We sell teaching robots to schools and university labs from a catalogue. We need a small humanoid robot that plays basketball on a desk, for courses in programming, vision and walking.

1. Volume: 2,000 a year.
2. Twenty driven axes in all, head and hands included.
3. Upright with its arms down, it must fit a storage bay 430 mm high, 240 mm wide and 160 mm deep. Mass with battery: at most 2.3 kg.
4. It steps forward and sideways, and crouches with both soles flat to a knee bend of 100 degrees.
5. It is handed our soft foam ball (65 mm, 12 g), carries it while stepping, and throws it towards a desk hoop. Each hand must also hold 50 g at full arm's reach.
6. It must see ball and hoop, look 80 degrees to each side, measure the distance ahead and sense a fall.
7. It must take what our courses already use:
   - a single-board computer, 85 x 56 mm, M2.5 holes on 58 x 49 mm, 40-pin header, 5 V;
   - three clip-on sensors with a magnetic face of 28 x 6.5 mm and three contacts;
   - our 12.6 V, 1 A charger with a 5.5 x 2.1 mm plug, centre positive.
8. One hour of mixed lesson use on a charge.
9. It is used indoors and handled by pupils. It will fall on its face and back from standing, on hard floors, and must go on working.
10. One switch on the robot cuts the power to every drive. A fall must not trip it.
11. A school technician must be able to exchange a failed leg or arm drive with hand tools and no soldering, from as few kinds of spare as possible.

## Design

**Sharing out twenty axes**

The head needs two axes, to pan and tilt. Each hand needs one to grip. That leaves sixteen for the limbs. I give each arm three (shoulder pitch, shoulder roll, elbow) and each leg five (hip roll, hip pitch, knee, ankle pitch, ankle roll). A sixth leg axis, hip yaw, would let the robot turn cleanly, but makes twenty-two. Taking the two back from the elbows would leave the hands on a fixed radius round the shoulders. So the robot turns by slipping its soles.

**One servo sets the leg**

I want one spare for all sixteen limb joints: a bought bus servo, 39.8 x 20.1 mm and 51.1 mm over its two ends, with 1.67 N m at stall. I take a third of that, 0.56 N m, as rated.

The shin holds two of them tail to tail. Each tail reaches 29.82 mm from its shaft, 59.64 mm for two, so 60 mm is the shortest shin. An equal thigh keeps the hip over the ankle in a crouch. Links of 80 mm would still fit the bay, at about 423 mm tall. But at 100 degrees of knee bend the lever is 80 x sin 50 = 61 mm, and each knee holds 2.0 x 9.81 x 0.061 / 2 = 0.60 N m, less 0.10 for its own shin and foot. That is nine tenths of the rating. With 60 mm links it is about 0.38 N m, which leaves a third of the rating for moving, and nobody asks for a longer step.

I use 2.0 kg for loads. The design mass is 1.8 kg, but the pieces add up to nearer 2.0 kg, an estimate until the first robot is weighed.

**What the joints hold**

- Hip roll, on one leg: the whole weight acts 31 mm to the side, 2.0 x 9.81 x 0.031 = 0.61 N m. That is above the rating and far below stall, so single support must be brief, or the body must lean.
- Hip pitch: 1.25 kg of upper body, 20 mm off balance over two hips, asks 0.12 N m.
- Knee, on one leg in a 24 degree crouch: 2.0 x 9.81 x 0.0244 = 0.48 N m.
- Ankle roll: with the weight at the sole's inner edge, 26 mm away, 0.51 N m.
- Ankle pitch: the rating allows the weight 28 mm from the axis on one foot. The toe, at 77 mm, would take 1.5 N m, close to stall.
- Shoulder, arm level: 0.2 kg, taken at 90 mm to be safe, and 50 g at 180 mm make 0.27 N m.
- Elbow: about 0.13 N m.
- Head: 50 g close to its axes asks under 0.01 N m; its small servos give 0.16 at stall.

**Aluminium inside, plastic outside**

Self-supporting plastic shells would save the skeleton. But ABS is about thirty times softer than aluminium, so a plate as stiff as 1.5 mm of sheet needs about 4.7 mm. The legs are 62 mm apart and 57.9 mm wide over their covers. Shells of 4.7 mm instead of plate and cover make that 61.0 mm. Half a degree of play at each hip roll then lets the knees, 104 mm below, touch. So 5052-H32 sheet carries the loads, and ABS covers with walls of 1.2 to 1.5 mm close it in.

Each yoke is held on both sides, by the driven horn and by an acetal idler on the servo's rear boss. The shoulder pitch joint has only its horn: its servo lies in the torso and the arm hangs on its outer end. At hip and ankle, two yokes are screwed web to web with their axes 44 mm apart.

In the torso, the hip servos' cases space the front and rear plates 42 mm apart. A deck joins the shoulder servos and carries the head.

**Keeping hold of a foam ball**

Two moving jaws need a second drive or a gear pair in each hand. One thumb against three fixed fingers needs one micro servo of 0.3 N m. At rated torque the thumb's tip, 62 mm out, presses with 0.1 / 0.062 = 1.6 N. To hold 50 g (0.49 N) between two faces takes a friction of 0.15, which rubber pads exceed.

The ball is harder. Held near its top by the tips, it stays only if it is soft enough for them to sink in, and only in slow moves. A firm ball is squeezed out. So for the throw the robot raises its arm until the forearm points up, opens the thumb and lets the ball sink into the hand. Pads of 3 mm on the outer fingers and 1 mm on the middle one form a trough that stops it rolling out sideways.

The shoulder turns at 300 degrees/s without load. At 162 mm that is 0.85 m/s at best, and I plan for 0.66. Such a throw rises at most 0.66² / (2 x 9.81) = 22 mm: a short lob into a low hoop.

**Feet and falls**

A foot is 74 mm wide and 127 mm long, and its inner edge is 3 mm from the robot's middle. Its bracket runs under the ankle axis, with screws 48 x 24 mm apart on both sides of it. Ankle stall then puts 1.67 / 0.048 = 35 N on a pair in roll, and 70 N in pitch.

In a fall on the face, the chest cover's upper posts land on ears of the front plate. I estimate 300 N on each, with up to 0.5 mm of lasting bend. The ears must be made stiff enough to spring back. Behind, a 6 x 8 mm bar of 6061-T6 backs the rear plate under the back cover's lower posts. The upper posts have only the plate's ears, still to be calculated.

**Power, looms and the switch**

The charger's 12.6 V means three lithium cells, 11.1 V, for a mean draw of 22 W. Something behind the jack must block a reversed plug and keep the jack dead. A plain diode's voltage drop would end the charge at about nine tenths, and a pack of 2,000 mAh, 22.2 Wh, would then last only 54 minutes. So I use an ideal diode, a transistor with its controller. It drops about 0.02 V, and the charge ends within a hundredth of full. That alone gives 0.99 x 22.2 / 22, just under the hour, so the pack is 84 mm long instead of 80 and holds 2,100 mAh, 23.3 Wh. Its lead leaves from a recess 2 mm deep, which keeps the room it needs to bend inside the cover.

Chaining a leg's servos on one lead saves wire, but its first plug would carry 5 x 0.85 = 4.25 A through contacts made for about 2 A. So each bus servo has its own three wires and resettable fuse, in one loom per limb, tied to the links it passes. The camera's cable is tied to head, neck and torso, so that each stretch crosses one axis.

An expansion board on the computer's header holds the limb ports and separate 5 V supplies for computer and small servos. Its switch sits in a dish 4.5 mm deep in the back, with the knob 2 mm below the surface.

**Making 2,000 a year**

Yokes and link plates come in fours and sixes per robot, 8,000 to 12,000 a year, so they are stamped. Plates used once or twice are laser-cut, and bent where they need it. The covers are injection moulded, which asks for draft, even walls and cored bosses. Pads are die-cut rubber.

**Assembly and service**

Legs are built from the foot up and arms from the hand up, each with its loom. The torso follows, then the limbs are hung in their yokes, then come chest cover, computer, expansion board and back cover. Limb servos are held by screws and have sockets. The two shoulder pitch plugs need tweezers, and pressed caps fit more loosely each time they come off, so caps and arm covers must be stocked as spares.

**Check against the brief**

1. Volume: the processes suit it; tooling not costed.
2. Twenty axes: met.
3. Size: met, about 383 mm high, 209 wide and 136 deep in a bay of 430 x 240 x 160. Mass: met, at 1.8 kg designed and about 2.0 kg estimated, of 2.3 allowed.
4. Crouch: met, the knee turns 120 degrees and the ankle 60. Stepping: to be tested, since one-leg stance exceeds the hip's rating. The body must lean until its weight is within 0.56 / (2.0 x 9.81) = 0.0285 m of the hip.
5. 50 g at reach: met by calculation. Carrying and throwing: to be tested, with a soft ball and a low hoop only. The buyer must be asked for the hoop's height; over 22 mm above the release, it needs a faster arm.
6. Seeing and sensing: camera, infrared range finder and inertial sensor are fitted; the head pans 90 degrees each way. The camera's view through its tinted visor and the range finder's reach are to be tested.
7. Computer: met, with holes on 58 x 49 mm, header and 5.1 V. Sensors: the three 28 x 6.5 mm ports lie up to 1.3 mm inside their rims; whether the sensors' faces reach in, and their contact pitch and voltage, must be asked. Charger: the jack suits it, but its mouth lies 2 mm inside the cover's face, behind a 9 mm hole. A plug with a thicker grip stops 2 mm short; whether it still makes contact is to be tested. If not, the hole must be widened.
8. One hour: not shown. With a new pack, charged from the built-in jack, 0.99 x 23.3 / 22 gives about 63 minutes, but the 22 W is an estimate, still to be measured in a lesson. A pack that has lost a twentieth of its capacity falls just short, so a larger one is needed.
9. Falls: to be tested; the front ears may keep a slight bend. Pupils' fingers: traps at knees and elbows have still to be worked out.
10. Switch: it cuts every drive, and a flat floor can't reach its knob. Whether the shock of a fall moves it is to be tested. The servos have no brakes, so the robot sinks when it is switched off.
11. Exchange: met for the sixteen limb joints, with one kind of servo, and missed for the two hand servos. A hand servo's lead is part of its arm's loom, and a new one would have to be threaded through the braid to the board. It must get a plug in the forearm. Where the plug and its socket sit, what holds them and how the lead then runs clear of the thumb have still to be worked out. The model doesn't have this plug yet.

design.py (build123d, millimetres) builds the pieces and their assembly, and ends with product, the parts list, where each made piece names the folder of its shop programs. Its other words: bodies: what moves as one, the first standing still; joins: how the copies of a body hold; joints: a tree, each at 0 in the pose drawn; order: each copy with the way it comes from, and how far; show: about six seconds of the product at work; yearly: how many are made in a year; spec: the ratings, loads, sizes and flows of such a product; drives: what moves each axis; tools: tool points with their payload; balances: it walks, flies, swims or balances; harnesses: wires and cables with their ends, holds and runs, cut to length. Part 1 of 3:

FILE: design.py
"""Ball-playing humanoid with twenty axes: bus servos on a sheet aluminium skeleton under moulded shells."""
import math
from collections import defaultdict
from contextlib import contextmanager
from functools import cache

from build123d import *


# ---- Skeleton. The robot faces -y; its left is +x.
LEG_X, ANKLE_ROLL_Z, THIGH, SHIN = 31, 16.5, 60, 60
SHORT_REACH, LONG_REACH = 20, 24  # from a yoke's axis to the back of its web
SHOULDER_X, SHOULDER_Z, UPPER_ARM, FOREARM = 78, 283, 51, 66
TILT_Z = 340

# ---- Pose, in degrees from the upright robot with hanging arms and shut hands
CROUCH, HEAD_TURN, HEAD_NOD = 24, 2, 12
ARM_OUT, ELBOW_IN, GRIP_OPEN = {"left": 19, "right": 43}, {"left": 13, "right": 15}, {"left": 0, "right": 28}
SIDES = {"left": 1, "right": -1}
ANKLE_Z = ANKLE_ROLL_Z + LONG_REACH + SHORT_REACH
HIP_Z = ANKLE_Z + (THIGH + SHIN) * math.cos(math.radians(CROUCH))
HIP_ROLL_Z = HIP_Z + SHORT_REACH + LONG_REACH

# ---- Stock, walls and holes
SHEET, NECK_SHEET, WALL, THIN_WALL, PCB, PAD = 1.5, 2, 1.5, 1.2, 1.6, 1
M2, M2_CLEAR, M25, M25_CLEAR, M25_LOOSE = 2, 2.3, 2.5, 2.8, 3.1
CLINCH_HOLE, WASHER_T = 4.2, 0.5  # for M2.5 clinch nuts; captive washers
SMALL_PILOT, SMALL_CLEAR, LARGE_PILOT, LARGE_CLEAR = 1.7, 2.5, 2.3, 3.2  # for tapping screws 2.2 and 2.9
IDLER_PILOT = 1.6  # for the 2 x 6 thread-forming screws of the idlers and the chest board
SUNK_HEAD, SINK_D, SUNK_BY = {M2: 3.8, M25: 4.7}, {M2: 4.4, M25: 5.5}, 0.15  # ISO 7046 heads, ISO 15065 countersinks, and how far an M2.5 head lies under the face
TIE_SLOT, TIE_EAR_W, TIE_BAR = (1.6, 3.2), 8, 2  # for cable ties 2.5 wide
DRAFT, GLUE_GAP = math.tan(math.radians(1)), 0.1

# ---- Bus servo: shaft along z, horn on +z, tail toward +y. Limb pieces are drawn in this frame too.
SERVO_W, SERVO_L, SERVO_SPAN, SERVO_NOSE, CASE_Z = 20.09, 39.82, 51.1, 10, 21
HORN_Z = SERVO_SPAN / 2
CHEEK_Z = HORN_Z + SHEET
HORN_D, HORN_T, HORN_PCD, SPLINE_D, SPLINE_TOP, HORN_SEAT, IDLER_BOSS = 20, 2.6, 14, 5.9, 22, 23, 8  # 25T spline
NEAR_HOLES, TAIL_HOLES = [(-7, 14), (7, 14)], [(-7, 26), (7, 26)]
CASE_HOLES, CASE_THREAD = NEAR_HOLES + TAIL_HOLES, 5.5
PH_SOCKET = (8, 4.7, 4.5)  # JST PH, three pins
SIDE_SOCKET, END_SOCKET = (9, 20, -14), (0, 21, -18.6)  # the sockets' mouths

# ---- Micro servo: the horn's face is z = 0, the tail points to +y
MICRO_W, MICRO_L, MICRO_H, MICRO_NOSE, MICRO_TOP = 12, 23, 23, 6, -8
EAR_Z, EAR_T, EAR_HOLES = -10.5, 2, [(0, -8.5), (0, 19.5)]
SMALL_SPLINE_D, SMALL_HORN_T, SMALL_HORN_HOLES, SMALL_HORN_EYE = 4.8, 2.5, [(-6, 0), (6, 0)], 4.4
MICRO_LEAD_Z = MICRO_TOP - MICRO_H + 3  # where the lead leaves the case

# ---- Yokes and link plates
LINK_W, EYE_D, PEG_PCD, PEG_HOLE, PEG_D = 22, 6, 15, 2, 2.22
PLATE_START, JOGGLE_START, JOGGLE_ANGLE = 10.5, 32, 35
THIGH_COVER_HOLES, COVER_PLAY = [(-5, 44), (5, 44)], 0.15
THIGH_SIDE = CHEEK_Z + COVER_PLAY + WALL
CROSS_PEGS, CROSS_PEG_D, CROSS_PEG_H, CROSS_PLAY, COLLAR_H = [(-7.5, 0), (7.5, 0)], 2.5, 0.8, 0.05, 0.6
TIE_EAR_X, THIGH_TIE_Y, FOREARM_TIE_Y, FOOT_TIE = 15.5, 26, 30, (34.5, 20)
ARM_TIE_Y, BRIDGE_L, BRIDGE_W, BRIDGE_H = 21, 15, 4, 2.7  # the arm plate's lanced bridge for the loom's tie
SOLE_T, SOLE_SEAT, SOLE_HOLES = 2, 3.4, [(x, y) for x in (-14, 34) for y in (-12, 12)]  # screws on both sides of the ankle
FOOT_FLOOR, SOLE_RIBS, SOLE_RIB_T, SOLE_RIB_H = (-19, -16.5, 39, 16.5), (-20.5, -33, 40.5, 34), 1.3, 11  # the bracket's floor and the frame of ribs round it

# ---- Torso frame; places are (x, z)
SHOULDER_SERVO_X = SHOULDER_X - SHORT_REACH - HORN_Z
DECK_Z = SHOULDER_Z + SERVO_NOSE + 1  # underside
PAN_Z = DECK_Z + SHEET + EAR_T - EAR_Z
PLATE_Y = CASE_Z + SHEET
DECK_HOLES = [(x, 286) for x in (-34, -24, 24, 34)]
STAY_Z = SHOULDER_Z - (NEAR_HOLES[0][1] + TAIL_HOLES[0][1]) / 2
STAY_HOLES = [(s * 19, STAY_Z + z) for s in (-1, 1) for z in (-5, 5)]
CHEST_POSTS = [(s * 45, z) for s in (-1, 1) for z in (222, 300)]  # clear of the battery and its lead
CROSSBAR, CROSSBAR_Z = (94, 6, 8), 231  # backs the rear plate under the lower posts
BACK_POSTS, BACK_POST_L = [(s * 43, z) for s in (-1, 1) for z in (CROSSBAR_Z, 289)], 30
BATTERY, LEAD_RECESS, BATTERY_Z, STRAP_W = (84, 30, 25), (2, 12), 239, 12  # the recess, in the right end, leaves the lead room to bend
STOP_H, STOP_RIM, STOP_PLAY = 18, 2, 0.25  # the battery's end stops
TAIL_Z, TAIL_Y, TAIL_TIE_X, CARD_NOTCH = 199.5, 40, 29, (18, 34)  # the rear plate's tail, which holds the leg looms, and the corner of its notch for the memory card
SPINE_TIE = (-20, 276)  # where the head loom is tied to the rear plate
IMU_Z, IMU_HOLES, IMU_TOP = 269, [(-7.5, 0), (7.5, 0)], 3.5

PI_CORNER, PI_SIZE, PI_T = (-18, 212.5), (85, 56), 1.4  # Raspberry Pi 5
PI_HOLES = [(a, b) for a in (3.5, 61.5) for b in (3.5, 52.5)]  # Raspberry Pi pattern, 58 x 49
PI_HEADER, PI_USB = (32.5, 52.5), (87.5, 47, 5.2)
TRAY_POSTS, TRAY_GAP, TRAY_T, PI_GAP, HAT_GAP = [(x, z) for x in (-14, 28) for z in (CROSSBAR_Z, 256)], 7, 3, 4, 11
STUD_L, CARD = 6, (-2.5, 22.5, 12.5, 33.5)  # the standoffs' studs; the microSD card, 15 x 11
PI_Y = PLATE_Y + TRAY_GAP + TRAY_T + PI_GAP
HAT_Y = PI_Y + PI_T + HAT_GAP
HAT_OUTLINE, HAT_WING = (0, -11, 65, 56), (32, 69)  # in the computer's frame; the wing's free corner
BOARD_PORTS = {"J3": (9.5, -3), "J1": (24.5, 2.5), "J4": (39.3, -3), "J8": (51.3, -4.8), "J9": (60.1, -4.8), "J5": (8, 17.5), "J6": (8, 37.5), "J7": (58.8, 12.5)}
DISPLAY_AT, SWITCH_AT, DISH_AT, KEY_AT = (59, 30), (23.5, 18), (23.5, 30), (23.5, 42)
CHARGE_AT, JACK, JACK_AXIS, JACK_HOLE = (52, 71.2), (9, 14.4, 11), 6.5, 9  # mouth and body of the DC jack under the board's wing, and its hole in the cover
JACK_PINS = [(CHARGE_AT[0] + x, CHARGE_AT[1] - y) for x, y in ((0, 13.7), (0, 7.7), (4.7, 10.7))]  # PJ-102AH: centre pin, sleeve, switch
DISH_FLOOR, DISH_DEPTH, SWITCH_BODY, KEY_BODY = (40, 21), 4.5, (3.7, 8.6, 3.5), (6, 6, 3.6)  # the finger dish round switch and key

# ---- Chest and back covers: half outlines (x, z, corner radius) from the hip to the neck
TORSO_RIM = [(49, 202, 14), (55.5, 250, 60), (56.5, 309, 7), (29, 309, 3), (25, 303, 3)]
CHEST_SHOULDER = [(44, 204.5, 14), (50, 250, 60), (53, 307, 7), (29.5, 307, 3), (25.5, 302, 3)]
CHEST_BREAST = [(36, 237, 12), (42, 252, 30), (49, 301.5, 5), (31, 301.5, 3), (26, 300, 3)]
CHEST_FACE = [(31, 239, 3), (32.5, 252, 30), (33.5, 298.6, 1), (30.5, 298.6, 3), (26.5, 298, 3)]
CHEST_DEPTH, BACK_DEPTH = 49, 59
SEAM_LAP, TONGUE_UP = 3, 19  # how far the back cover's tongues reach into the chest cover, and the lower ones' place up the flank
CHEST_PANELS, PANEL_W, PANEL_H = [(275, 46), (251, 46), (227, 43.4)], 58, 19.5  # height of the middle, depth of the floor
PORT_W, PORT_H, PORT_T, PORT_FACE, PORT_RIM = 28, 6.5, 8, 45, 1.4
EYE_X, EYE_Z, EYE_W, EYE_FLOOR, RANGER_HOLES, RANGER_SEAT = 10.5, 293, 7.6, 46.5, [(-18.5, 0), (18.5, 0)], 39
EYE_BEZEL, BEZEL_H = (-17.5, 287, 17.5, 299), 1.2
CHEST_BOARD, CHEST_BOARD_Z = (48, 60), 251
CHEST_PORTS = {"J1": (0, 6.5), "J2": (18.5, 8), "J3": (-18.5, 14)}
CHEST_BOARD_HOLES = [(x, y) for x in (-20, 20) for y in (-24, 24)]

# ---- Head: origin on the tilt axis, z = 0 is the seam. Rows are (z, front y, rear y, half width).
CROWN_ROWS = [(0, -38, 43, 30), (8, -36.5, 40.5, 29), (16, -33, 36, 26.5), (23, -27.5, 30, 22.5), (28, -20.5, 22.5, 17), (31.3, -12, 13.5, 10), (32.8, -3.5, 4.5, 3)]
JAW_ROWS = [(0, -38, 43, 30), (8, -33.5, 36.5, 27.5), (16, -27.5, 28.5, 24), (23, -21.5, 20, 20), (28.5, -16, 11, 16)]
VISOR_SEAT = {5: [(17.5, -35.5, 13.5), (8.5, 8, 4)], 40: [(34, -55, 26), (18, 20, 9)]}  # half outlines of the cone that the visor sits in, by height
NECK_SLOT, MOUTH_W, MOUTH_H = [(14, -32.5, 5), (14, 41, 9)], 20, 3  # the slot's rear end clears the head loom when the head looks up
NECK_X = 10  # inner face of the neck's upright
COLLAR_SKIRT, WELL_SEAT = 4.2, 2
TILT_X = NECK_X - EAR_Z
HEAD_SCREWS, FRAME_SCREWS, FRAME_Z = [(-22, 2), (-19, 27.5), (19, 27.5)], [(16.6, 13.5), (16.6, 20), (-17.5, -7)], 4
CAMERA_Y, CAMERA_Z, CAMERA_HOLES = -13.7, 13, [(-10, 0), (10, 0)]
CAMERA_TIE = (-0.5, -1, 18)  # edge, middle and underside of the head frame's ear for the camera's lead

# ---- Forearm and hand: x outward, y from the elbow toward the hand
FOREARM_PLAN = [(-13, -2, 2), (14.5, -2, 2), (26.5, 83, 4), (8.5, 99, 2), (5, 81, 3), (-13, 79.5, 8)]
FOREARM_Z, FOREARM_SKIRT, FOREARM_SCREWS = 28.5, 17, [(13.5, 46), (17.6, 71)]
FOREARM_PEGS, FOREARM_PEG_D, PEG_PLAY, GRIP_LEAD_Y = [(-6, 35.5), (12.5, 35.5)], 5, 0.1, 54
KNUCKLE_HOLE, THUMB_DIMPLE, DOT_D = (22, 83), (-6.8, 17), 2
GRIP_Z = 6.5  # the grip horn's face
FINGER_LINE, FINGER_T, FINGER_W, FINGER_PITCH = [(12, 52), (12, 92), (9.5, 100), (13, 112), (2.5, 129)], 3.4, 7, 10
FINGER_TENONS, TENON_W, TENON_L = [(12, 57), (12, 81)], 6, 4
PALM_W = 2 * FINGER_PITCH + FINGER_W
THUMB_LINE, THUMB_T, THUMB_W, THUMB_HUB = [(-5.5, 13), (-7.5, 29), (-13, 43), (-4.5, 62)], 3.8, 20, 3.5  # from the grip axis
PAD_L, PAD_W, PAD_OUT, BALL_D, BALL_AT = 19, 6, 1.1, 65, (-20, 145)  # the pads are set out past the tips, and meet when the hand is shut
OUTER_PAD, BALL_SEAT, GRIP_SEATED = 3, (-28, 111), 62  # for the throw the ball lies deep in the hand, between the two thick pads
OVERHEAD, GRIP_SQUEEZE = 145, 2  # the shoulder's roll at which the ball is let down into the hand, and how far the thumb then shuts on it

# ---- Foot: origin on the floor under the ankle, x outward
FOOT_PLAN = [(-28, -77, 11), (46, -77, 15), (46, 50, 15), (-28, 50, 11)]
FOOT_RIM, FOOT_TOP, TOE_X, TOE_H = 0.8, 30, 8, 8
FOOT_SCREWS, FOOT_SEAT = [(-17, -48), (31, -48), (-14, 41), (27, 41)], 14

# ---- Leg covers, measured forward from the link's middle
SHIN_FRONT, GUARD_RIM, THIGH_SKIRT = 12.3, 10.4, 13.3


# ================================================================ Sketch and feature helpers
def moved_in(corners, inset):
    """Corners (x, y, radius) of an anticlockwise outline, with its sides moved inward; inset may list one value a side."""
    count, out = len(corners), []
    insets = inset if isinstance(inset, (list, tuple)) else [inset] * count
    for k, (x, y, radius) in enumerate(corners):
        here = Vector(x, y)
        a, b = (here - Vector(*corners[k - 1][:2])).normalized(), (Vector(*corners[(k + 1) % count][:2]) - here).normalized()
        turn = a.cross(b).Z
        spot = here + (b * insets[k - 1] - a * insets[k]) / turn
        out.append((spot.X, spot.Y, radius and max(radius - math.copysign(1, turn) * min(insets[k - 1], insets[k], key=abs), 0.3)))
    return out


def outline(corners, inset=0):
    """A face with straight sides and rounded corners (x, y, radius)."""
    corners = moved_in(corners, inset) if inset else corners
    arcs, edges = [], []
    for k, (x, y, radius) in enumerate(corners):
        here = Vector(x, y)
        a, b = ((Vector(*corners[i % len(corners)][:2]) - here).normalized() for i in (k - 1, k + 1))
        half = math.radians(a.get_angle(b)) / 2
        arcs.append((here + a * radius / math.tan(half), here + (a + b).normalized() * radius * (1 / math.sin(half) - 1), here + b * radius / math.tan(half)))
    for arc, following in zip(arcs, arcs[1:] + arcs[:1]):
        if (arc[0] - arc[2]).length > 1e-6:
            edges.append(Edge.make_three_point_arc(*arc))
        if (arc[2] - following[0]).length > 1e-6:
            edges.append(Edge.make_line(arc[2], following[0]))
    face = Face(Wire(edges))
    return face if face.normal_at().Z > 0 else -face


def box(x0, y0, x1, y1, radius=0):
    return [(x0, y0, radius), (x1, y0, radius), (x1, y1, radius), (x0, y1, radius)]


def centred(x, y, across_x, across_y, radius=0):
    return box(x - across_x / 2, y - across_y / 2, x + across_x / 2, y + across_y / 2, radius)


def both_sides(half):
    return half + [(-x, y, radius) for x, y, radius in reversed(half)]


def band(line, thickness, radius=None, tip=0):
    """The section of a strip bent along its middle line; radius is the inner one, tip rounds the ends."""
    points, sides = [Vector(*p) for p in line], ([], [])
    ways = [(b - a).normalized() for a, b in zip(points, points[1:])]
    for k, here in enumerate(points):
        a, b = ways[max(k - 1, 0)], ways[min(k, len(ways) - 1)]
        across = Vector(0, 0, 1).cross(a + b) / (1 + a.dot(b)) * thickness / 2
        for side, sign in zip(sides, (-1, 1)):
            spot = here + across * sign
            side.append((spot.X, spot.Y, (radius or thickness) + thickness * (a.cross(b).Z * sign < 0) if 0 < k < len(ways) else tip))
    return outline(sides[0] + sides[1][::-1])


def tiers(*levels):
    """A faceted solid through outlines at rising heights: (z, corners, inset)."""
    return Solid.make_loft([Pos(0, 0, z) * outline(corners, inset).outer_wire() for z, corners, inset in levels], ruled=True)


def drafted(corners, z0, z1, degrees=1):
    """A prism that has the outline at z0 and narrows toward z1."""
    return tiers((z0, corners, 0), (z1, corners, abs(z1 - z0) * math.tan(math.radians(degrees))))


def across(corners, inset=0, half=120):
    """A side view (y, z, radius) drawn out along x."""
    return Solid.extrude(Plane.YZ.offset(-half) * outline(corners, inset), (2 * half, 0, 0))


def posts(spots, d, z0, z1, slope=DRAFT):
    """Drafted round posts, d across at z0 and widening up to z1."""
    return [Solid.make_cone(d / 2, d / 2 + (z1 - z0) * slope, z1 - z0, Plane((x, y, z0))) for x, y in spots]


def pins(spots, d, z0, z1):
    return [Solid.make_cylinder(d / 2, z1 - z0, Plane((x, y, z0))) for x, y in spots]


def add_bosses(spots, seat, form, pilot):
    """Screw bosses that hang from a shell's inside down to z = seat, cored up to the wall."""
    add([post & form(WALL / 2) for post in posts(spots, pilot + (3.5 if pilot == LARGE_PILOT else 2.6), seat, seat + 45, 0.7 * DRAFT)])
    add([pin & form(WALL) for pin in posts(spots, pilot + 0.1, seat, seat + 11 * pilot, -0.7 * DRAFT)], mode=Mode.SUBTRACT)
    add(posts(spots, pilot + 0.7, seat, seat + 0.4, -1), mode=Mode.SUBTRACT)


def add_wells(spots, seat, within, clear):
    """Sunk screw seats, open to the outside, whose floors lie on z = seat."""
    add([post & within for post in posts(spots, clear + 4.6, seat, seat + 60)])
    add(posts(spots, clear + 2.4 + 0.4 * (clear > 3), seat + WALL, seat + 60), mode=Mode.SUBTRACT)
    add(pins(spots, clear, seat, seat + WALL), mode=Mode.SUBTRACT)


def countersinks(spots, d, z):
    """Cones that open downward and have the standard's width at z."""
    return posts(spots, SINK_D[d] + 2 * SUNK_BY, z - SUNK_BY, z + (SINK_D[d] - d) / 2, -1)


def ring(pcd, start=0):
    return [(pcd / 2 * math.cos(math.radians(start + 90 * k)), pcd / 2 * math.sin(math.radians(start + 90 * k))) for k in range(4)]


HORN_HOLES, PEG_HOLES = ring(HORN_PCD, 45), ring(PEG_PCD)


def pierce(plane, spots, d, reach=80):
    """Round holes square to a plane, to both sides of it."""
    add([plane * pin for pin in pins(spots, d, -reach, reach)], mode=Mode.SUBTRACT)


def window(plane, corners, reach=80):
    extrude(plane * outline(corners), reach, both=True, mode=Mode.SUBTRACT)


def serration(d, teeth):
    return outline([((d / 2 - 0.25 * (k % 2)) * math.cos(math.pi * k / teeth), (d / 2 - 0.25 * (k % 2)) * math.sin(math.pi * k / teeth), 0) for k in range(2 * teeth)])


def mirrored(piece):
    with BuildPart() as other:
        add(piece)
        mirror(about=Plane.YZ, mode=Mode.REPLACE)
    return other.part


ON_FLOOR, HANGING = (Align.CENTER, Align.CENTER, Align.MIN), (Align.CENTER, Align.CENTER, Align.MAX)


# ================================================================ Sheet aluminium
def pierce_cheek(y):
    """The holes round a joint's axis: for the horn's screws, its middle screw and a cap's pegs."""
    at = Plane((0, y, 0))
    pierce(at, HORN_HOLES, M2_CLEAR)
    pierce(at, PEG_HOLES, PEG_HOLE)
    pierce(at, [(0, 0)], EYE_D)


def socket_window():
    return box(-4.7, END_SOCKET[1] - 3.2, 4.7, END_SOCKET[1] + 3.2, 1.6)


def add_tie_ear(plane, x, y):
    """A slotted ear for a cable tie, on a sheet that lies on the plane; it stands out as far as x."""
    s = math.copysign(1, x)
    extrude(plane * outline(centred(x - s * 3.5, y, 7, TIE_EAR_W, 1.5)), SHEET)
    window(plane, centred(x - s * (TIE_BAR + TIE_SLOT[0] / 2), y, *TIE_SLOT, 0.75), SHEET)


def yoke(reach):
    half, web, cheek = LINK_W / 2, SHEET / 2 - reach, HORN_Z + SHEET / 2
    with BuildPart() as part:
        extrude(Plane.YZ * band([(half, -cheek), (web, -cheek), (web, cheek), (half, cheek)], SHEET), half, both=True)
        extrude(outline([(-half, -reach, 0), (half, -reach, 0), (half, half, half), (-half, half, half)]), CHEEK_Z, both=True, mode=Mode.INTERSECT)
        pierce_cheek(0)
        pierce(Plane.XZ.offset(reach), [(0, 0)], EYE_D, SHEET)
    return part.part


def make_short_yoke():
    web = Plane.XZ.offset(SHORT_REACH)
    with BuildPart() as part:
        add(yoke(SHORT_REACH))
        pierce(web, HORN_HOLES, M2_CLEAR, SHEET)
        pierce(web, CROSS_PEGS, CROSS_PEG_D + CROSS_PLAY, SHEET)
    return part.part


LONG_YOKE_PEGS = [(b, a) for a, b in CROSS_PEGS]


def make_long_yoke():
    """Two half-sheared pegs square a short yoke across its web, and four tapped collars take the screws."""
    web = Plane.XZ.offset(LONG_REACH)
    with BuildPart() as part:
        add(yoke(LONG_REACH))
        add([web * pin for pin in pins(LONG_YOKE_PEGS, CROSS_PEG_D, 0, CROSS_PEG_H) + pins(HORN_HOLES, M2 + SHEET, -SHEET - COLLAR_H, -SHEET)])
        add([web * pin for pin in pins(LONG_YOKE_PEGS, CROSS_PEG_D, -SHEET, CROSS_PEG_H - SHEET)], mode=Mode.SUBTRACT)
        pierce(web, HORN_HOLES, M2, SHEET + COLLAR_H)
    return part.part


def link_plate(length):
    """Lies on a servo's face and steps out to the next servo's horn."""
    half, low, high = LINK_W / 2, CASE_Z + SHEET / 2, HORN_Z + SHEET / 2
    run = (high - low) / math.tan(math.radians(JOGGLE_ANGLE))
    with BuildPart() as part:
        extrude(Plane.YZ * band([(PLATE_START, low), (JOGGLE_START, low), (JOGGLE_START + run, high), (length + half, high)], SHEET), half, both=True)
        extrude(outline([(-half, PLATE_START, 2), (half, PLATE_START, 2), (half, length + half, half), (-half, length + half, half)]), CHEEK_Z, mode=Mode.INTERSECT)
        pierce_cheek(length)
        pierce(Plane.XY, CASE_HOLES, M2_CLEAR)
    return part.part


def make_arm_plate():
    """A bridge is lanced up between the servo's screws; the loom is tied to the rear plate's."""
    half, low = BRIDGE_L / 2, CASE_Z + SHEET / 2
    ramp = [(half - BRIDGE_H, low + BRIDGE_H), (half, low), (half + 1, low)]
    with BuildPart() as part:
        add(link_plate(UPPER_ARM))
        window(Plane.XY, centred(0, ARM_TIE_Y, BRIDGE_W, BRIDGE_L))
        extrude(Plane.YZ * Pos(ARM_TIE_Y, 0) * band([(-y, z) for y, z in ramp[::-1]] + ramp, SHEET, 0.3), BRIDGE_W / 2, both=True)
    return part.part


def make_thigh_plate():
    with BuildPart() as part:
        add(link_plate(THIGH))
        window(Plane.XY, socket_window())
        pierce(Plane.XY, THIGH_COVER_HOLES, M2)
        for s in (-1, 1):
            add_tie_ear(Plane.XY.offset(CASE_Z), s * TIE_EAR_X, THIGH_TIE_Y)
    return part.part


def make_shin_plate():
    """Joins the knee and ankle servos, tail to tail."""
    with BuildPart() as part:
        extrude(outline(box(-10.5, PLATE_START, 10.5, SHIN - PLATE_START, 2)), SHEET)
        pierce(Plane.XY, CASE_HOLES + [(x, SHIN - y) for x, y in CASE_HOLES], M2_CLEAR)
        for y in (0, SHIN - 2 * END_SOCKET[1]):
            window(Plane((0, y, 0)), socket_window())
        add_tie_ear(Plane.XY, TIE_EAR_X, SHIN / 2)
    return part.part


FOREARM_PLATE_HOLES = NEAR_HOLES[:1] + TAIL_HOLES


def make_forearm_plate():
    """One on each face of the elbow servo; it hands the elbow's torque to a shell's two pegs."""
    plan = [(-10.5, PLATE_START, 2), (-4.2, PLATE_START, 2), (-4.2, 24.2, 1), (4.2, 24.2, 1), (4.2, 21.5, 1), (13, 21.5, 2), (17, 33, 4), (17, 40, 4), (-10.5, 40, 4)]
    with BuildPart() as part:
        extrude(outline(plan), SHEET)
        pierce(Plane.XY, FOREARM_PLATE_HOLES, M2_CLEAR)
        pierce(Plane.XY, FOREARM_PEGS, FOREARM_PEG_D)
    return part.part


def make_foot_bracket():
    """Its floor runs on under the ankle's axis and past the servo's tail."""
    floor, cheek, top = SOLE_SEAT + SHEET / 2, CASE_Z + SHEET / 2, ANKLE_ROLL_Z + 10.5
    servo = Plane((0, 0, ANKLE_ROLL_Z), (0, 0, -1), (0, -1, 0))
    with BuildPart() as part:
        extrude(Plane.YZ.offset(PLATE_START) * band([(-cheek, top), (-cheek, floor), (cheek, floor), (cheek, top)], SHEET), 19)
        fillet(part.edges().filter_by(Axis.Y).group_by(Axis.Z)[-1], 2)
        extrude(Pos(0, 0, SOLE_SEAT) * outline(box(*FOOT_FLOOR, 4)), SHEET)
        window(Plane.XY, box(-14, -6, 34, 6, 4))
        pierce(servo, CASE_HOLES, M2_CLEAR)
        window(servo, socket_window())
        pierce(Plane.XY, SOLE_HOLES, CLINCH_HOLE)
        for face in (CASE_Z, -PLATE_Y):
            add_tie_ear(Plane.XZ.offset(face), *FOOT_TIE)
    return part.part


def make_deck():
    """Spans the shoulder servos and carries the pan servo; the head's leads pass through its rear gap."""
    top, side, lip = DECK_Z + SHEET / 2, SHOULDER_SERVO_X + CASE_Z + SHEET / 2, CASE_Z - SHEET / 2
    with BuildPart() as part:
        extrude(Plane.XZ * band([(-side, 265), (-side, top), (side, top), (side, 265)], SHEET), 11, both=True)
        fillet(part.edges().filter_by(Axis.X).group_by(Axis.Z)[0], 2)
        extrude(Pos(0, 0, DECK_Z) * outline(box(-9.5, -23, 9.5, 0, 3)), SHEET)
        for s in (-1, 1):
            extrude(Plane.YZ.offset(s * 29) * band([(-lip, 282), (-lip, top), (lip, top), (lip, 282)], SHEET), 9, both=True)
            window(Plane((s * 29, 0, top)), box(-14, -5, 14, 5, 3), SHEET)
        window(Plane.XY.offset(top), box(-6.2, MICRO_NOSE - MICRO_L - 0.15, 6.2, MICRO_NOSE + 0.15, 0.5), SHEET)
        pierce(Plane.XY.offset(top), [(x, -y) for x, y in EAR_HOLES], M2_CLEAR, SHEET)
        pierce(Plane.YZ, [(0, SHOULDER_Z)], 10.4)
        pierce(Plane.YZ, [(x, SHOULDER_Z - y) for x, y in NEAR_HOLES], M2_CLEAR)
        pierce(Plane.XZ, DECK_HOLES, CLINCH_HOLE)
    return part.part


def make_shoulder_stay():
    """Ties a shoulder servo's inner face to the front plate. Drawn as the left one lies; turned over, it is the right one."""
    side, front, middle = SHOULDER_SERVO_X - CASE_Z - SHEET / 2, SHEET / 2 - CASE_Z, SHOULDER_Z - STAY_Z
    with BuildPart() as part:
        extrude(band([(side, -4.2), (side, front), (24, front)], SHEET), 10, both=True)
        window(Plane.YZ, box(-5.2, -3.9, 0, 3.9, 0.8))
        pierce(Plane.YZ, [(x, y - middle) for x, y in CASE_HOLES if x < 0], M2_CLEAR)
        pierce(Plane.XZ, [(x, z - STAY_Z) for x, z in STAY_HOLES if x > 0], CLINCH_HOLE)
    return part.part


HIP_HOLES = [(s * (LEG_X - y), HIP_ROLL_Z + x) for s in (-1, 1) for x, y in CASE_HOLES]
TONGUE_X, TONGUE_Z = LEG_X - PLATE_START, HIP_ROLL_Z - 10


def make_front_plate():
    """The chest cover's battery stops reach through the notches in its sides. Its upper ears span the deck's flanges, and take a forward fall from the cover's posts."""
    plan = [(TONGUE_X, TONGUE_Z, 2), (TONGUE_X, 220, 3), (38, 220, 2), (42, 218, 2), (49, 218, 3), (49, 228.5, 2), (42, 228.5, 2), (42, 249.5, 2), (49, 249.5, 2), (49, 306, 3), (32, 306, 2), (17, 291, 2)]
    with BuildPart() as part:
        extrude(outline(both_sides(plan)), SHEET)
        for s in (-1, 1):
            window(Plane((s * 34, 0, 0)), box(-8, 255, 8, 280, 4))
            window(Plane((0, BATTERY_Z + s * (BATTERY[2] + PAD) / 2, 0)), box(-STRAP_W / 2 - 1, -1, STRAP_W / 2 + 1, 1, 0.8))
        window(Plane.XY, box(-7, 254.5, 7, 261.5, 1.5))
        pierce(Plane.XY, HIP_HOLES, M2_CLEAR)
        pierce(Plane.XY, DECK_HOLES + STAY_HOLES, M25_LOOSE)
        pierce(Plane.XY, CHEST_POSTS, LARGE_CLEAR)
        pierce(Plane((0, IMU_Z, 0)), IMU_HOLES, M2)
    return part.part


CLINCHED_POSTS = [(x, z) for x, z in BACK_POSTS + TRAY_POSTS if z != CROSSBAR_Z]
CROSSBAR_HOLES = sorted({(s * x, 0) for s in (-1, 1) for x, z in BACK_POSTS + TRAY_POSTS if z == CROSSBAR_Z})


def make_rear_plate():
    """The looms pass through its windows and are tied to its bars; those of the legs to the two ears of its tail, between which the memory card comes out."""
    plan = [(TONGUE_X, TONGUE_Z, 2), (TONGUE_X, 226, 8), (47, 226, 3), (47, 235.5, 2), (41, 237, 2), (41, 282, 2), (47, 284, 2), (47, 293, 3), (19, 293, 2), (15, 279, 3)]
    tail, (notch_x, notch_y), half = Plane.XZ.offset(-TAIL_Z - SHEET), CARD_NOTCH, TIE_EAR_W / 2
    fork = [(14, 25, 0), (14, 28, 1.5), (TAIL_TIE_X + half, 28, 5), (TAIL_TIE_X + half, TAIL_Y, 1.5), (TAIL_TIE_X - half - 1, TAIL_Y, 1.5), (notch_x, notch_y, 1.5)]
    with BuildPart() as part:
        extrude(outline(both_sides(plan)), SHEET)
        extrude(Plane.YZ * band([(TONGUE_Z, SHEET / 2), (TAIL_Z + SHEET / 2, SHEET / 2), (TAIL_Z + SHEET / 2, fork[0][1] - CASE_Z)], SHEET), fork[0][0], both=True)
        extrude(tail * Pos(0, -CASE_Z) * outline(both_sides(fork)), SHEET)
        for s in (-1, 1):
            window(tail, centred(s * TAIL_TIE_X, TAIL_Y - CASE_Z - TIE_BAR - TIE_SLOT[0] / 2, *TIE_SLOT[::-1], 0.75), SHEET)
        window(Plane.XY, box(-32, 237, 32, 251, 4))
        window(Plane.XY, box(-32, 260, 32, 274, 4))
        window(Plane.XY, centred(-SPINE_TIE[0], SPINE_TIE[1] + TIE_BAR + TIE_SLOT[0] / 2, *TIE_SLOT[::-1], 0.75))
        for s in (-1, 1):
            window(Plane((s * LEG_X, HIP_ROLL_Z, 0), (0, s, 0), (0, 0, 1)), socket_window())
        pierce(Plane.XY, HIP_HOLES, M2_CLEAR)
        pierce(Plane.XY, DECK_HOLES, M25_LOOSE)
        pierce(Plane((0, CROSSBAR_Z, 0)), CROSSBAR_HOLES, M25_CLEAR)
        pierce(Plane.XY, [(-x, z) for x, z in CLINCHED_POSTS], CLINCH_HOLE)
    return part.part


def make_crossbar():
    """Takes a backward fall from the back cover's lower posts to the middle of the rear plate, which the hip servos back. z = 0 lies on the plate."""
    with BuildPart() as part:
        Box(*CROSSBAR, align=HANGING)
        pierce(Plane.XY, CROSSBAR_HOLES, M25)
    return part.part


def make_neck_bracket():
    """Stands on the pan horn and holds the tilt servo by its ears."""
    axis, middle = TILT_Z - PAN_Z - THIN_WALL, NECK_SHEET / 2
    with BuildPart() as part:
        extrude(Plane.XZ * band([(-9.5, middle), (NECK_X + middle, middle), (NECK_X + middle, axis + 12)], NECK_SHEET), 9, both=True)
        extrude(Plane.YZ * outline(both_sides([(4.8, 0, 0), (4.8, axis - 24, 2), (9, axis - 19, 2), (9, axis + 11.3, 8)])), 20, both=True, mode=Mode.INTERSECT)
        window(Plane.YZ, box(-6.2, axis + MICRO_NOSE - MICRO_L - 0.15, 6.2, axis + MICRO_NOSE + 0.15, 0.5))
        pierce(Plane.YZ, [(x, axis - y) for x, y in EAR_HOLES], M2)
        pierce(Plane.XY, SMALL_HORN_HOLES, M2_CLEAR)
        pierce(Plane.XY, [(0, 0)], SMALL_HORN_EYE)
    return part.part


def make_head_frame():
    """Hangs on the tilt horn; its front leg carries the camera and an ear for its lead, and a flange at each end the jaw."""
    side, front, top = TILT_X + SHEET / 2, CAMERA_Y + SHEET / 2, FRAME_Z + SHEET / 2
    with BuildPart() as part:
        extrude(Pos(0, 0, -4.5) * band([(-13.5, front), (side, front), (side, 23)], SHEET), 21)
        extrude(Plane.YZ.offset(TILT_X) * outline([(-8, -4.5, 0), (-3, -8, 2), (19, -8, 2), (23, -4.5, 0)]), SHEET)
        window(Plane.XZ.offset(-front), [(-15, -6, 0), (14.5, -6, 0), (14.5, 3, 2), (8, 6, 2), (-15, 6, 0)], 1)
        window(Plane.XZ, [(13.5, 18, 0), (13.5, 11, 2), (17, 5, 1), (25, 5, 0), (25, 18, 0)])
        window(Plane.YZ.offset(side), box(8.5, 0.5, 10.5, 8, 0.9), 1)
        window(Plane.YZ.offset(side), box(10.5, 0, 24, 8), 1)
        extrude(Plane.XZ.offset(-23) * band([(side, 0), (side, top), (13.7, top)], SHEET), 12.5)
        window(Plane.XZ.offset(-front), box(-4.5, CAMERA_Z - 2.6, 4.5, 20, 1), 1)
        extrude(Plane.XZ.offset(-front) * outline([(-20.7, 8.5, 0), (-13, 8.5, 0), (-13, 16.5, 0), (-16, 16.5, 2), (-20.7, 12, 2)]), SHEET / 2, both=True)
        extrude(Plane.YZ.offset(-20.7) * band([(front, 9), (front, top), (-3.5, top)], SHEET), 6.2)
        window(Plane.XZ.offset(-front), box(-14.5, 4, -12.9, 9.3, 0.75), 1)
        edge, middle, under = CAMERA_TIE
        extrude(Plane.YZ.offset(4.5) * band([(front, 16), (front, under + SHEET / 2), (middle + TIE_EAR_W / 2, under + SHEET / 2)], SHEET), 4.5)
        add_tie_ear(Plane((edge + 7, middle, under)), -7, 0)
        pierce(Plane.XZ.offset(-front), [(x, CAMERA_Z) for x, _ in CAMERA_HOLES], M2, 1)
        pierce(Plane.YZ, SMALL_HORN_HOLES, M2_CLEAR)
        pierce(Plane.YZ, [(0, 0)], SMALL_HORN_EYE)
        pierce(Plane.XY, FRAME_SCREWS, SMALL_CLEAR)
    return part.part


def tray_blank():
    plan = [(-2.5, -2.5, 5), (67.5, -2.5, 5), (67.5, 58.5, 5), (28, 58.5, 3), (24, 56, 3), (13, 56, 3), (9, 58.5, 3), (-2.5, 58.5, 5), (-2.5, 43, 2), (12, 38, 3), (12, 12, 3), (-2.5, 9.5, 4)]
    with BuildPart() as part:
        extrude(outline(plan), TRAY_T)
        window(Plane.XY, box(24, 12, 56, 40, 5))
        pierce(Plane.XY, [(z - PI_CORNER[1], x - PI_CORNER[0]) for x, z in TRAY_POSTS], M25_CLEAR)
    return part.part


def make_insulating_plate():
    """In the computer's frame. Four screws pass right through it, the spacers and the computer; its notch bares the memory card and the left hip's plug."""
    with BuildPart() as part:
        add(tray_blank())
        pierce(Plane.XY, PI_HOLES, M25_CLEAR)
        add(countersinks(PI_HOLES, M25, SUNK_BY), mode=Mode.SUBTRACT)
    return part.part


# ================================================================ Mouldings. Each is drawn with its outside toward +z.
# A form is a shell's outer body; with an inset it is the room inside.
@cache
def cap_form(inset):
    plan = [(-11.8, -19.5, 2.5), (11.8, -19.5, 2.5), (11.8, 11.8, 11.7), (-11.8, 11.8, 11.7)]
    with BuildPart() as form:
        add(drafted(moved_in(plan, inset), -inset, 3.3 - inset, 3))
        fillet(form.edges().group_by(Axis.Z)[-1], 1.6 - inset)
    return form.part


def add_pegs(y, top):
    """Four knurled pegs with lead-ins; their crests crush in a cheek's holes."""
    spots = [(a, b + y) for a, b in PEG_HOLES]
    for spot, lead_in in zip(spots, posts(spots, PEG_D - 0.6, -1.35, 0.5, 1.3)):
        add(Solid.extrude(Pos(*spot) * serration(PEG_D, 6), (0, 0, -2)) & lead_in)
    add(posts(spots, PEG_D + 0.3, 0, top, 2 * DRAFT))


def make_joint_cap():
    with BuildPart() as part:
        add(cap_form(0))
        add(cap_form(THIN_WALL), mode=Mode.SUBTRACT)
        add_pegs(0, 2.5)
    return part.part


def make_idler():
    """Turns on the servo's rear boss; z = 0 is the face on the cheek."""
    top = HORN_Z - CASE_Z - 0.4
    with BuildPart() as part:
        add(posts([(0, 0)], HORN_D - 0.4, 0, 3, -DRAFT) + posts([(0, 0)], 11, 3, top, -DRAFT) + posts(HORN_HOLES, 4.6, 3, top, -DRAFT))
        pierce(Plane.XY, [(0, 0)], IDLER_BOSS + 0.2)
        chamfer(part.faces().sort_by(Axis.Z)[-1].inner_wires().edges(), 0.3)
        pierce(Plane.XY, HORN_HOLES, IDLER_PILOT)
    return part.part


@cache
def arm_cover_form(inset):
    end = UPPER_ARM + 13
    plan = [(-13, 20.5, 3), (13, 15.5, 3), (13, end, 12.9), (-13, end, 12.9)]
    with BuildPart() as form:
        add(tiers((-CHEEK_Z - inset, plan, inset - CHEEK_Z * DRAFT), (3.3 - inset, plan, inset)))
        fillet(form.edges().group_by(Axis.Z)[-1], 1.6 - inset)
    return form.part


@cache
def arm_cover_trim():
    """All below the rim but the wing that closes the arm's outer side."""
    with BuildPart() as trim:
        Box(200, 240, 60, align=HANGING)
        add(tiers((-CHEEK_Z, box(11.6, 19.5, 60, 29), 0), (0, box(10.6, 18.5, 61, 30.5), 0)), mode=Mode.SUBTRACT)
    return trim.part


def loom_notch():
    return drafted(box(-5.5, 0, 5.5, 38, 5), -1, 5, -3)


def arm_cover(rear):
    with BuildPart() as part:
        add(arm_cover_form(0))
        add(arm_cover_form(THIN_WALL), mode=Mode.SUBTRACT)
        add(arm_cover_trim(), mode=Mode.SUBTRACT)
        if rear:  # the loom rises from the arm plate through a notch, so the cover takes no pull and comes off without it
            add(loom_notch(), mode=Mode.SUBTRACT)
        add_pegs(UPPER_ARM, 2.5)
    return part.part


def make_right_front_arm_cover():
    return arm_cover(False)


def make_left_front_arm_cover():
    return mirrored(arm_cover(False))


def make_left_rear_arm_cover():
    return arm_cover(True)


def make_right_rear_arm_cover():
    return mirrored(arm_cover(True))


@cache
def forearm_form(inset):
    """The face dives under the upper arm at the elbow, and falls toward the knuckles."""
    side = [(-6, -9, 0), (104, -9, 0), (104, 20, 0), (79, FOREARM_Z - 0.5, 12), (27, FOREARM_Z - 0.5, 6), (-6, 15.6, 0)]
    with BuildPart() as form:
        add(tiers((-inset, FOREARM_PLAN, inset), (FOREARM_Z, FOREARM_PLAN, inset + FOREARM_Z * DRAFT)))
        add(across(side, inset), mode=Mode.INTERSECT)
        bevel = Plane((14.5, -2, 23.5), z_dir=(1, -12 / 85, 1))
        split(bisect_by=bevel.offset(-inset), keep=Keep.BOTTOM)
    return form.part


@cache
def forearm_trim(rear):
    """Opens the inner side for the thumb and the lead, and the top for the elbow."""
    notch = [(4.2, 16.6, 0.5), (4.2, 23.5, 1), (-4.2, 23.5, 1), (-4.2, 20.2, 0.5)] if rear else []
    elbow = [(-30, -20, 0), (11.3, -20, 0), (11.3, 13.6, 1), *notch, (-30, 31.3, 0)]
    with BuildPart() as trim:
        add(drafted([(-30, -20, 0), (9, -20, 0), (15.5, 115, 0), (-30, 115, 0)], -1, FOREARM_SKIRT, 3))
        add(tiers((-1, elbow, -0.4), (FOREARM_Z + 1, elbow, 0.15)))
        if rear:
            add(drafted(box(-30, GRIP_LEAD_Y - 4, -7, GRIP_LEAD_Y + 4, 2), -1, FOREARM_Z + 1))
    return trim.part


GRIP_EARS = [(x, FOREARM - y) for x, y in EAR_HOLES]


def forearm_shell(rear):
    within, room, mouth = forearm_form(WALL / 2), forearm_form(WALL), PALM_W / 2
    with BuildPart() as part:
        add(forearm_form(0))
        add(room, mode=Mode.SUBTRACT)
        add(forearm_trim(rear), mode=Mode.SUBTRACT)
        for x, y in FINGER_TENONS:
            mortise = centred(x, y, FINGER_T + PEG_PLAY, TENON_W + PEG_PLAY)
            add(drafted(moved_in(mortise, -1.1), mouth, FOREARM_Z, -0.6) & within)
            add(drafted(box(x + 2, y - 0.5, 30, y + 0.5), mouth + 1, FOREARM_Z, -0.7) & within)
            add([drafted(mortise, mouth, FOREARM_Z, 0.6) & room, tiers((mouth, mortise, -0.3), (mouth + 0.4, mortise, 0.1))], mode=Mode.SUBTRACT)
        add([post & within for post in posts(FOREARM_PEGS, FOREARM_PEG_D + 1.2, PLATE_Y, FOREARM_Z)])
        add(pins(FOREARM_PEGS, FOREARM_PEG_D - PEG_PLAY, CASE_Z, PLATE_Y) + posts(FOREARM_PEGS, FOREARM_PEG_D - PEG_PLAY - 0.8, CASE_Z - 0.8, CASE_Z, 0.5))
        add([pin & room for pin in posts(FOREARM_PEGS, 2.6, CASE_Z - 1, FOREARM_Z, -DRAFT)], mode=Mode.SUBTRACT)
        if rear:
            add_wells(FOREARM_SCREWS, 0, within, SMALL_CLEAR)
            add_bosses(GRIP_EARS, EAR_T - EAR_Z - GRIP_Z, forearm_form, SMALL_PILOT)
            for s in (-1, 1):  # leaves a bridge for the loom's tie
                window(Plane.XY.offset(FOREARM_Z - 1), centred(s * 2.8, FOREARM_TIE_Y, *TIE_SLOT, 0.5), 2)
        else:
            add_bosses(FOREARM_SCREWS, 0, forearm_form, SMALL_PILOT)
            add(pins([KNUCKLE_HOLE], DOT_D, FOREARM_SKIRT, FOREARM_Z), mode=Mode.SUBTRACT)
    return part.part


def make_right_front_forearm():
    return forearm_shell(False)


def make_left_front_forearm():
    return mirrored(forearm_shell(False))


def make_left_rear_forearm():
    return forearm_shell(True)


def make_right_rear_forearm():
    return mirrored(forearm_shell(True))


def make_fingers():
    """Three fixed fingers; four tenons hold their long root between the forearm's shells."""
    with BuildPart() as part:
        extrude(Plane.YZ * band([(y, x) for x, y in FINGER_LINE], FINGER_T, 2, 1.2), PALM_W / 2, both=True)
        gap = (FINGER_PITCH - FINGER_W) / 2
        for s in (-1, 1):
            window(Plane((s * FINGER_PITCH / 2, 0, 0)), box(-gap, 114.5, gap, 140, gap - 0.1))
        for z, y in FINGER_TENONS:
            extrude(Pos(0, 0, z) * outline(centred(0, y, PALM_W + 2 * TENON_L, TENON_W, 0.8)), FINGER_T / 2, both=True)
    return part.part


def thumb_slit():
    """Parts the thumb's end into two prongs."""
    middle = THUMB_W / 2
    return across([(47, middle - 1, 0.9), (90, middle - 1.8, 0), (90, middle + 1.8, 0), (47, middle + 1, 0.9)], half=18)


def thumb_dimple():
    """Cores the knuckle, where the blade meets the hub."""
    return posts([THUMB_DIMPLE], DOT_D, 0, 2.5, -DRAFT)[0]


def make_left_thumb():
    """z = 0 is the outer face of its hub."""
    with BuildPart() as part:
        loft([Pos(0, 0, z) * band(THUMB_LINE, THUMB_T - 2 * z * DRAFT, 2 + z * DRAFT, 1.2) for z in (0, THUMB_W)], ruled=True)
        add(drafted([(-9.5, -5, 4), (9, -5, 4), (9, 4, 4), (-4, 20, 2), (-9.5, 20, 2)], 0, THUMB_HUB))
        add(posts(SMALL_HORN_HOLES, M2_CLEAR, 0, THUMB_HUB) + posts([(0, 0)], SMALL_HORN_EYE, 0, THUMB_HUB) + [thumb_slit(), thumb_dimple()], mode=Mode.SUBTRACT)
    return part.part


def make_right_thumb():
    return mirrored(make_left_thumb())


def finger_pad(thickness):
    with BuildPart() as part:
        with BuildSketch():
            RectangleRounded(PAD_W, PAD_L, 1.5)
        extrude(amount=thickness)
    return part.part


def make_finger_pad():
    return finger_pad(PAD)


def make_outer_finger_pad():
    """Stands above the middle finger's pad, so that a ball lies in a trough and can't roll out sideways."""
    return finger_pad(OUTER_PAD)


def make_palm_pad():
    with BuildPart() as part:
        with BuildSketch():
            RectangleRounded(PALM_W - 1, 8, 1.5)
        extrude(amount=PAD)
    return part.part


def make_battery_pad():
    with BuildPart() as part:
        with BuildSketch():
            RectangleRounded(BATTERY[0], BATTERY[2], 1.5)
        extrude(amount=PAD)
    return part.part


def make_battery_end_pad():
    with BuildPart() as part:
        with BuildSketch():
            RectangleRounded(STOP_H, STOP_H, 1.5)
        extrude(amount=PAD)
    return part.part


@cache
def thigh_form(inset):
    """y runs down the thigh and z forward: a knee guard with a scooped upper facet and two slanting creases below it."""
    plan = both_sides([(THIGH_SIDE, 13.5, 2), (THIGH_SIDE, 56, 20), (24, 76, 4)])
    brow = both_sides([(27, 29, 2), (27, 54, 20), (23, 64, 6)])
    ridge = both_sides([(23, 41, 2), (23, 48, 6), (18, 55, 6)])
    scoop = [(-17.5, 0, 0), (17.5, 0, 0), (17.5, 41, 10), (-17.5, 41, 10)]
    slope = Plane((0, 22, 13), z_dir=(0, -1, 2.2))
    with BuildPart() as form:
        add(tiers((-10.5 - inset, plan, inset - 0.25), (15 - 0.2 * inset, plan, inset + 0.03), (21.5 - 0.85 * inset, brow, 0.8 * inset), (25 - inset, ridge, 0.3 * inset)))
        for s in (-1, 1):
            split(bisect_by=Plane((s * 10, 41, 25), z_dir=(s, -1, 7)).offset(-inset), keep=Keep.BOTTOM)
        add(drafted(moved_in(scoop, -inset), 5, 30, -6).split(slope.offset(-inset)), mode=Mode.SUBTRACT)
    return form.part


@cache
def thigh_trim():
    """Clears the knee's horns and the shin below, and the servo above."""
    with BuildPart() as trim:
        add(across([(-60, -60, 0), (140, -60, 0), (140, THIGH_SKIRT, 0), (50.5, THIGH_SKIRT, 3), (48.5, -10.5, 0), (-60, -10.5, 0)]))
        add(drafted(box(-26, 0, 26, 22, 1), -11, 11.5, 3))
        add(drafted(box(-21.5, 0, 21.5, 22.5, 2), 5, 30, 3))
        add(across([(16, -11, 0), (27, -11, 0), (25.5, 5, 3), (17.5, 5, 3)]))
    return trim.part


def thigh_vent():
    return drafted(box(-13.5, 56.2, 13.5, 58.8, 1.2), 15, 30, -1)

def thigh_screw_seats(s):
    """Countersunk, so that no head stands between the legs."""
    side = Plane((s * THIGH_SIDE, 0, 0), (0, 0, -s), (s, 0, 0))
    holes, cones = pins(THIGH_COVER_HOLES, M2_CLEAR, -WALL - 0.5, 0), posts(THIGH_COVER_HOLES, M2, (M2 - SINK_D[M2]) / 2, 0.5, 1)
    return [side * (hole + cone) for hole, cone in zip(holes, cones)]


def make_thigh_cover():
    with BuildPart() as part:
        add(thigh_form(0))
        add(thigh_form(WALL), mode=Mode.SUBTRACT)
        add([thigh_trim(), thigh_vent()], mode=Mode.SUBTRACT)
        add(thigh_screw_seats(1) + thigh_screw_seats(-1), mode=Mode.SUBTRACT)
    return part.part


GUARD_HOLES = [(y, x) for x, tail in TAIL_HOLES[1:] for y in (tail, SHIN - tail)]  # (y, z)


@cache
def guard_form(inset):
    side = PLATE_Y + COVER_PLAY + WALL - inset
    view = [(-9, -9, 0), (80, -9, 0), (80, SHIN_FRONT, 0), (36, SHIN_FRONT, 10), (22, 16, 3), (17.5, SHIN_FRONT, 2), (-9, SHIN_FRONT, 0)]
    with BuildPart() as form:
        add(drafted(box(-side, 2 - inset, side, 66 + inset), 3.5 - inset, 20, 0.6))
        add(across(view, inset), mode=Mode.INTERSECT)
    return form.part


def guard_trim():
    """Leaves a lug at each side, between the two horns."""
    return across([(-60, -40, 0), (130, -40, 0), (130, GUARD_RIM, 0), (43, GUARD_RIM, 1), (39, 3.5, 0), (21, 3.5, 0), (17, GUARD_RIM, 1), (-60, GUARD_RIM, 0)])


def guard_notches():
    return [drafted(centred(s * 27, 67, 16, 10, 1), 0, 20) for s in (-1, 1)]


def make_shin_guard():
    with BuildPart() as part:
        add(guard_form(0))
        add(guard_form(WALL), mode=Mode.SUBTRACT)
        add([guard_trim(), *guard_notches()], mode=Mode.SUBTRACT)
        pierce(Plane.YZ, GUARD_HOLES, M2_CLEAR)
    return part.part


SHIN_COVER_HOLES, SHIN_COVER_RIM = [(-z, y) for y, z in GUARD_HOLES], 1.9


@cache
def shin_cover_form(inset):
    plan = [(-13, 21.3, 2.5), (0.5, 13.3, 4), (SHIN_FRONT, 13.3, 3), (SHIN_FRONT, SHIN - 13.3, 3), (0.5, SHIN - 13.3, 4), (-13, SHIN - 21.3, 2.5)]
    with BuildPart() as form:
        add(drafted(moved_in(plan, inset), SHIN_COVER_RIM - 4 * inset, 7.4 - inset))
        fillet(form.edges().group_by(Axis.Z)[-1], 1.8 - inset)
    return form.part


def make_shin_cover():
    """Hides the end sockets of the knee and ankle servos; z = 0 is the shin plate."""
    with BuildPart() as part:
        add(shin_cover_form(0))
        add(shin_cover_form(THIN_WALL), mode=Mode.SUBTRACT)
        add_wells(SHIN_COVER_HOLES, 0, shin_cover_form(THIN_WALL / 2), M2_CLEAR)
    return part.part


@cache
def foot_form(inset):
    instep = [(-90, -9, 0), (60, -9, 0), (60, FOOT_TOP, 0), (-33, FOOT_TOP, 20), (-90, 16, 0)]
    with BuildPart() as form:
        add(tiers((FOOT_RIM - inset, FOOT_PLAN, inset), (12 - 0.2 * inset, FOOT_PLAN, inset + 0.3), (15.5 - 0.5 * inset, FOOT_PLAN, [0.85 * inset + v for v in (1.6, 1.3, 1.2, 0.8)]),
                  (FOOT_TOP + 1, FOOT_PLAN, [1.2 * inset + v for v in (16, 10.5, 7, 5)])))
        add(across(instep, inset), mode=Mode.INTERSECT)
        top = form.faces().filter_by(lambda face: face.normal_at().Z > 0.9)
        rim = [edge for edge in top.edges() if sum(edge in face.edges() for face in top) == 1]
        fillet(rim, 3.5 - inset)
    return form.part


def ankle_opening():
    """Its outer notch lets the ankle's cross roll through 30 degrees."""
    return drafted([(-40, -30.5, 0), (32.5, -30.5, 3), (32.5, -16, 2), (52, -10, 0), (52, 10, 0), (32.5, 16, 2), (32.5, 36, 3), (-40, 36, 0)], 20.5, 36, -3)


def toe_outline(play):
    return outline([(TOE_X - 30 - play, -1, 0), (TOE_X + 30 + play, -1, 0), (TOE_X + 24 + play, TOE_H + play, 5), (TOE_X - 24 - play, TOE_H + play, 5)])


def toe_notch():
    return Solid.extrude(Plane.XZ.offset(66) * toe_outline(0.25), (0, -20, 0))


def make_left_foot_shell():
    with BuildPart() as part:
        add(foot_form(0))
        add(foot_form(WALL), mode=Mode.SUBTRACT)
        add([ankle_opening(), toe_notch()], mode=Mode.SUBTRACT)
        add_bosses(FOOT_SCREWS, FOOT_SEAT, foot_form, SMALL_PILOT)
    return part.part


def make_right_foot_shell():
    return mirrored(make_left_foot_shell())


def sole_hollows():
    return posts(FOOT_SCREWS, 5.4, 0, FOOT_SEAT - WALL, -DRAFT) + countersinks(SOLE_HOLES, M25, SUNK_BY)


def sole_rib(x0, y0, x1, y1, top):
    return drafted(box(x0 - SOLE_RIB_T / 2, y0 - SOLE_RIB_T / 2, x1 + SOLE_RIB_T / 2, y1 + SOLE_RIB_T / 2), SOLE_T, top, 0.6)


def make_left_sole():
    """The foot bracket lies on four bosses and a grid of low ribs, inside a frame of tall ones that runs on to the toe bumper. The bumper shows through the foot shell."""
    inner, front, outer, rear = SOLE_RIBS
    toe, ball = FOOT_PLAN[0][1] + WALL, FOOT_SCREWS[0][1]
    to_toe = across([(toe, 0, 0), (45, 0, 0), (45, SOLE_RIB_H, 0), (ball, SOLE_RIB_H, 0), (toe, 5, 0)])
    with BuildPart() as bumper:
        add(drafted(FOOT_PLAN, 0, TOE_H + 1))
        add(drafted(moved_in(FOOT_PLAN, 2.2), SOLE_T, TOE_H + 2, -1), mode=Mode.SUBTRACT)
        extrude(Plane.XZ.offset(66) * toe_outline(0), 20, mode=Mode.INTERSECT)
    with BuildPart() as part:
        add(drafted(moved_in(FOOT_PLAN, WALL + 0.3), 0, SOLE_T))
        add(bumper.part)
        for x in (inner, outer):
            add(sole_rib(x, ball, x, rear, SOLE_RIB_H))
        for x, y in ((FOOT_SCREWS[1][0], ball), (inner, front), (inner, rear)):
            add(sole_rib(x, y, outer, y, SOLE_RIB_H))
        for x, y in FOOT_SCREWS:
            add(sole_rib(x, toe, x, front, SOLE_RIB_H) & to_toe if y < 0 else sole_rib(x, rear, x, y, SOLE_RIB_H))
        for x, y in SOLE_HOLES:
            add(drafted(box(inner, y - 5, x + 5, y + 5, 0.5) if x < 0 else box(x - 5, y - 5, outer, y + 5, 0.5), SOLE_T, SOLE_SEAT))
        for y in (-15, -9, 9, 15):
            add(sole_rib(inner, y, outer, y, SOLE_SEAT))
        for x in (12, 27):
            add(sole_rib(x, front, x, rear, SOLE_SEAT))
        add(posts(FOOT_SCREWS, 8.2, SOLE_T, FOOT_SEAT, -DRAFT))
        add(sole_hollows(), mode=Mode.SUBTRACT)
        pierce(Plane.XY, FOOT_SCREWS, SMALL_CLEAR)
        pierce(Plane.XY, SOLE_HOLES, M25_CLEAR)
    return part.part


def make_right_sole():
    return mirrored(make_left_sole())


@cache
def chest_form(inset):
    """y is the height above the floor and z points forward."""
    with BuildPart() as form:
        add(tiers((-inset, both_sides(TORSO_RIM), inset), (28 - 0.2 * inset, both_sides(TORSO_RIM), inset + 0.5), (42 - 0.8 * inset, both_sides(CHEST_SHOULDER), 0.8 * inset),
                  (47.5 - inset, both_sides(CHEST_BREAST), 0.35 * inset), (CHEST_DEPTH - inset, both_sides(CHEST_FACE), 0.2 * inset)))
        for z, floor in CHEST_PANELS:
            add(drafted(moved_in(box(-PANEL_W / 2 + 0.5, z - PANEL_H / 2, PANEL_W / 2 - 0.5, z + PANEL_H / 2 - 1, 1.5), -0.9 * inset), floor - inset, 52, -6), mode=Mode.SUBTRACT)
        add(drafted(moved_in(both_sides([(22.5, 286, 1.5), (24.5, 312, 0)]), -0.9 * inset), EYE_FLOOR - inset, 52, -6), mode=Mode.SUBTRACT)
        add(drafted(moved_in(box(*EYE_BEZEL, 2.5), 0.8 * inset), EYE_FLOOR - inset - 0.2, EYE_FLOOR + BEZEL_H - inset, 15))
    return form.part


def shoulder_window():
    return across([(263, -1, 0), (297.5, -1, 0), (296.5, 12, 3), (264, 12, 2)])


def hip_openings(inner, depth):
    """The hips' yokes swing out through the covers' lower corners."""
    return [drafted(box(min(s * inner, s * 70), 190, max(s * inner, s * 70), 218, 3), -1, depth, 3) for s in (-1, 1)]


def neck_opening(depth):
    return Solid.extrude(Plane.XZ.offset(-297) * outline([(-16.5, -1, 0), (16.5, -1, 0), (15, depth, 12), (-15, depth, 12)]), (0, 20, 0))


def chest_trims():
    return [shoulder_window(), neck_opening(16), *hip_openings(13, 30)]


def add_battery_stops():
    """A flat wall before each end of the battery, tied to the cover's side by two ribs."""
    face = BATTERY[0] / 2 + PAD + STOP_PLAY
    for s in (-1, 1):
        plan = centred(s * (face + 10), BATTERY_Z, 20, STOP_H, 2)
        stop = tiers((STOP_RIM, plan, 0.4), (STOP_RIM + 1.5, plan, 0), (CHEST_DEPTH, plan, -0.45)) - drafted(moved_in(plan, 1), STOP_RIM, CHEST_DEPTH, 0.55)
        add(stop & chest_form(WALL / 2))
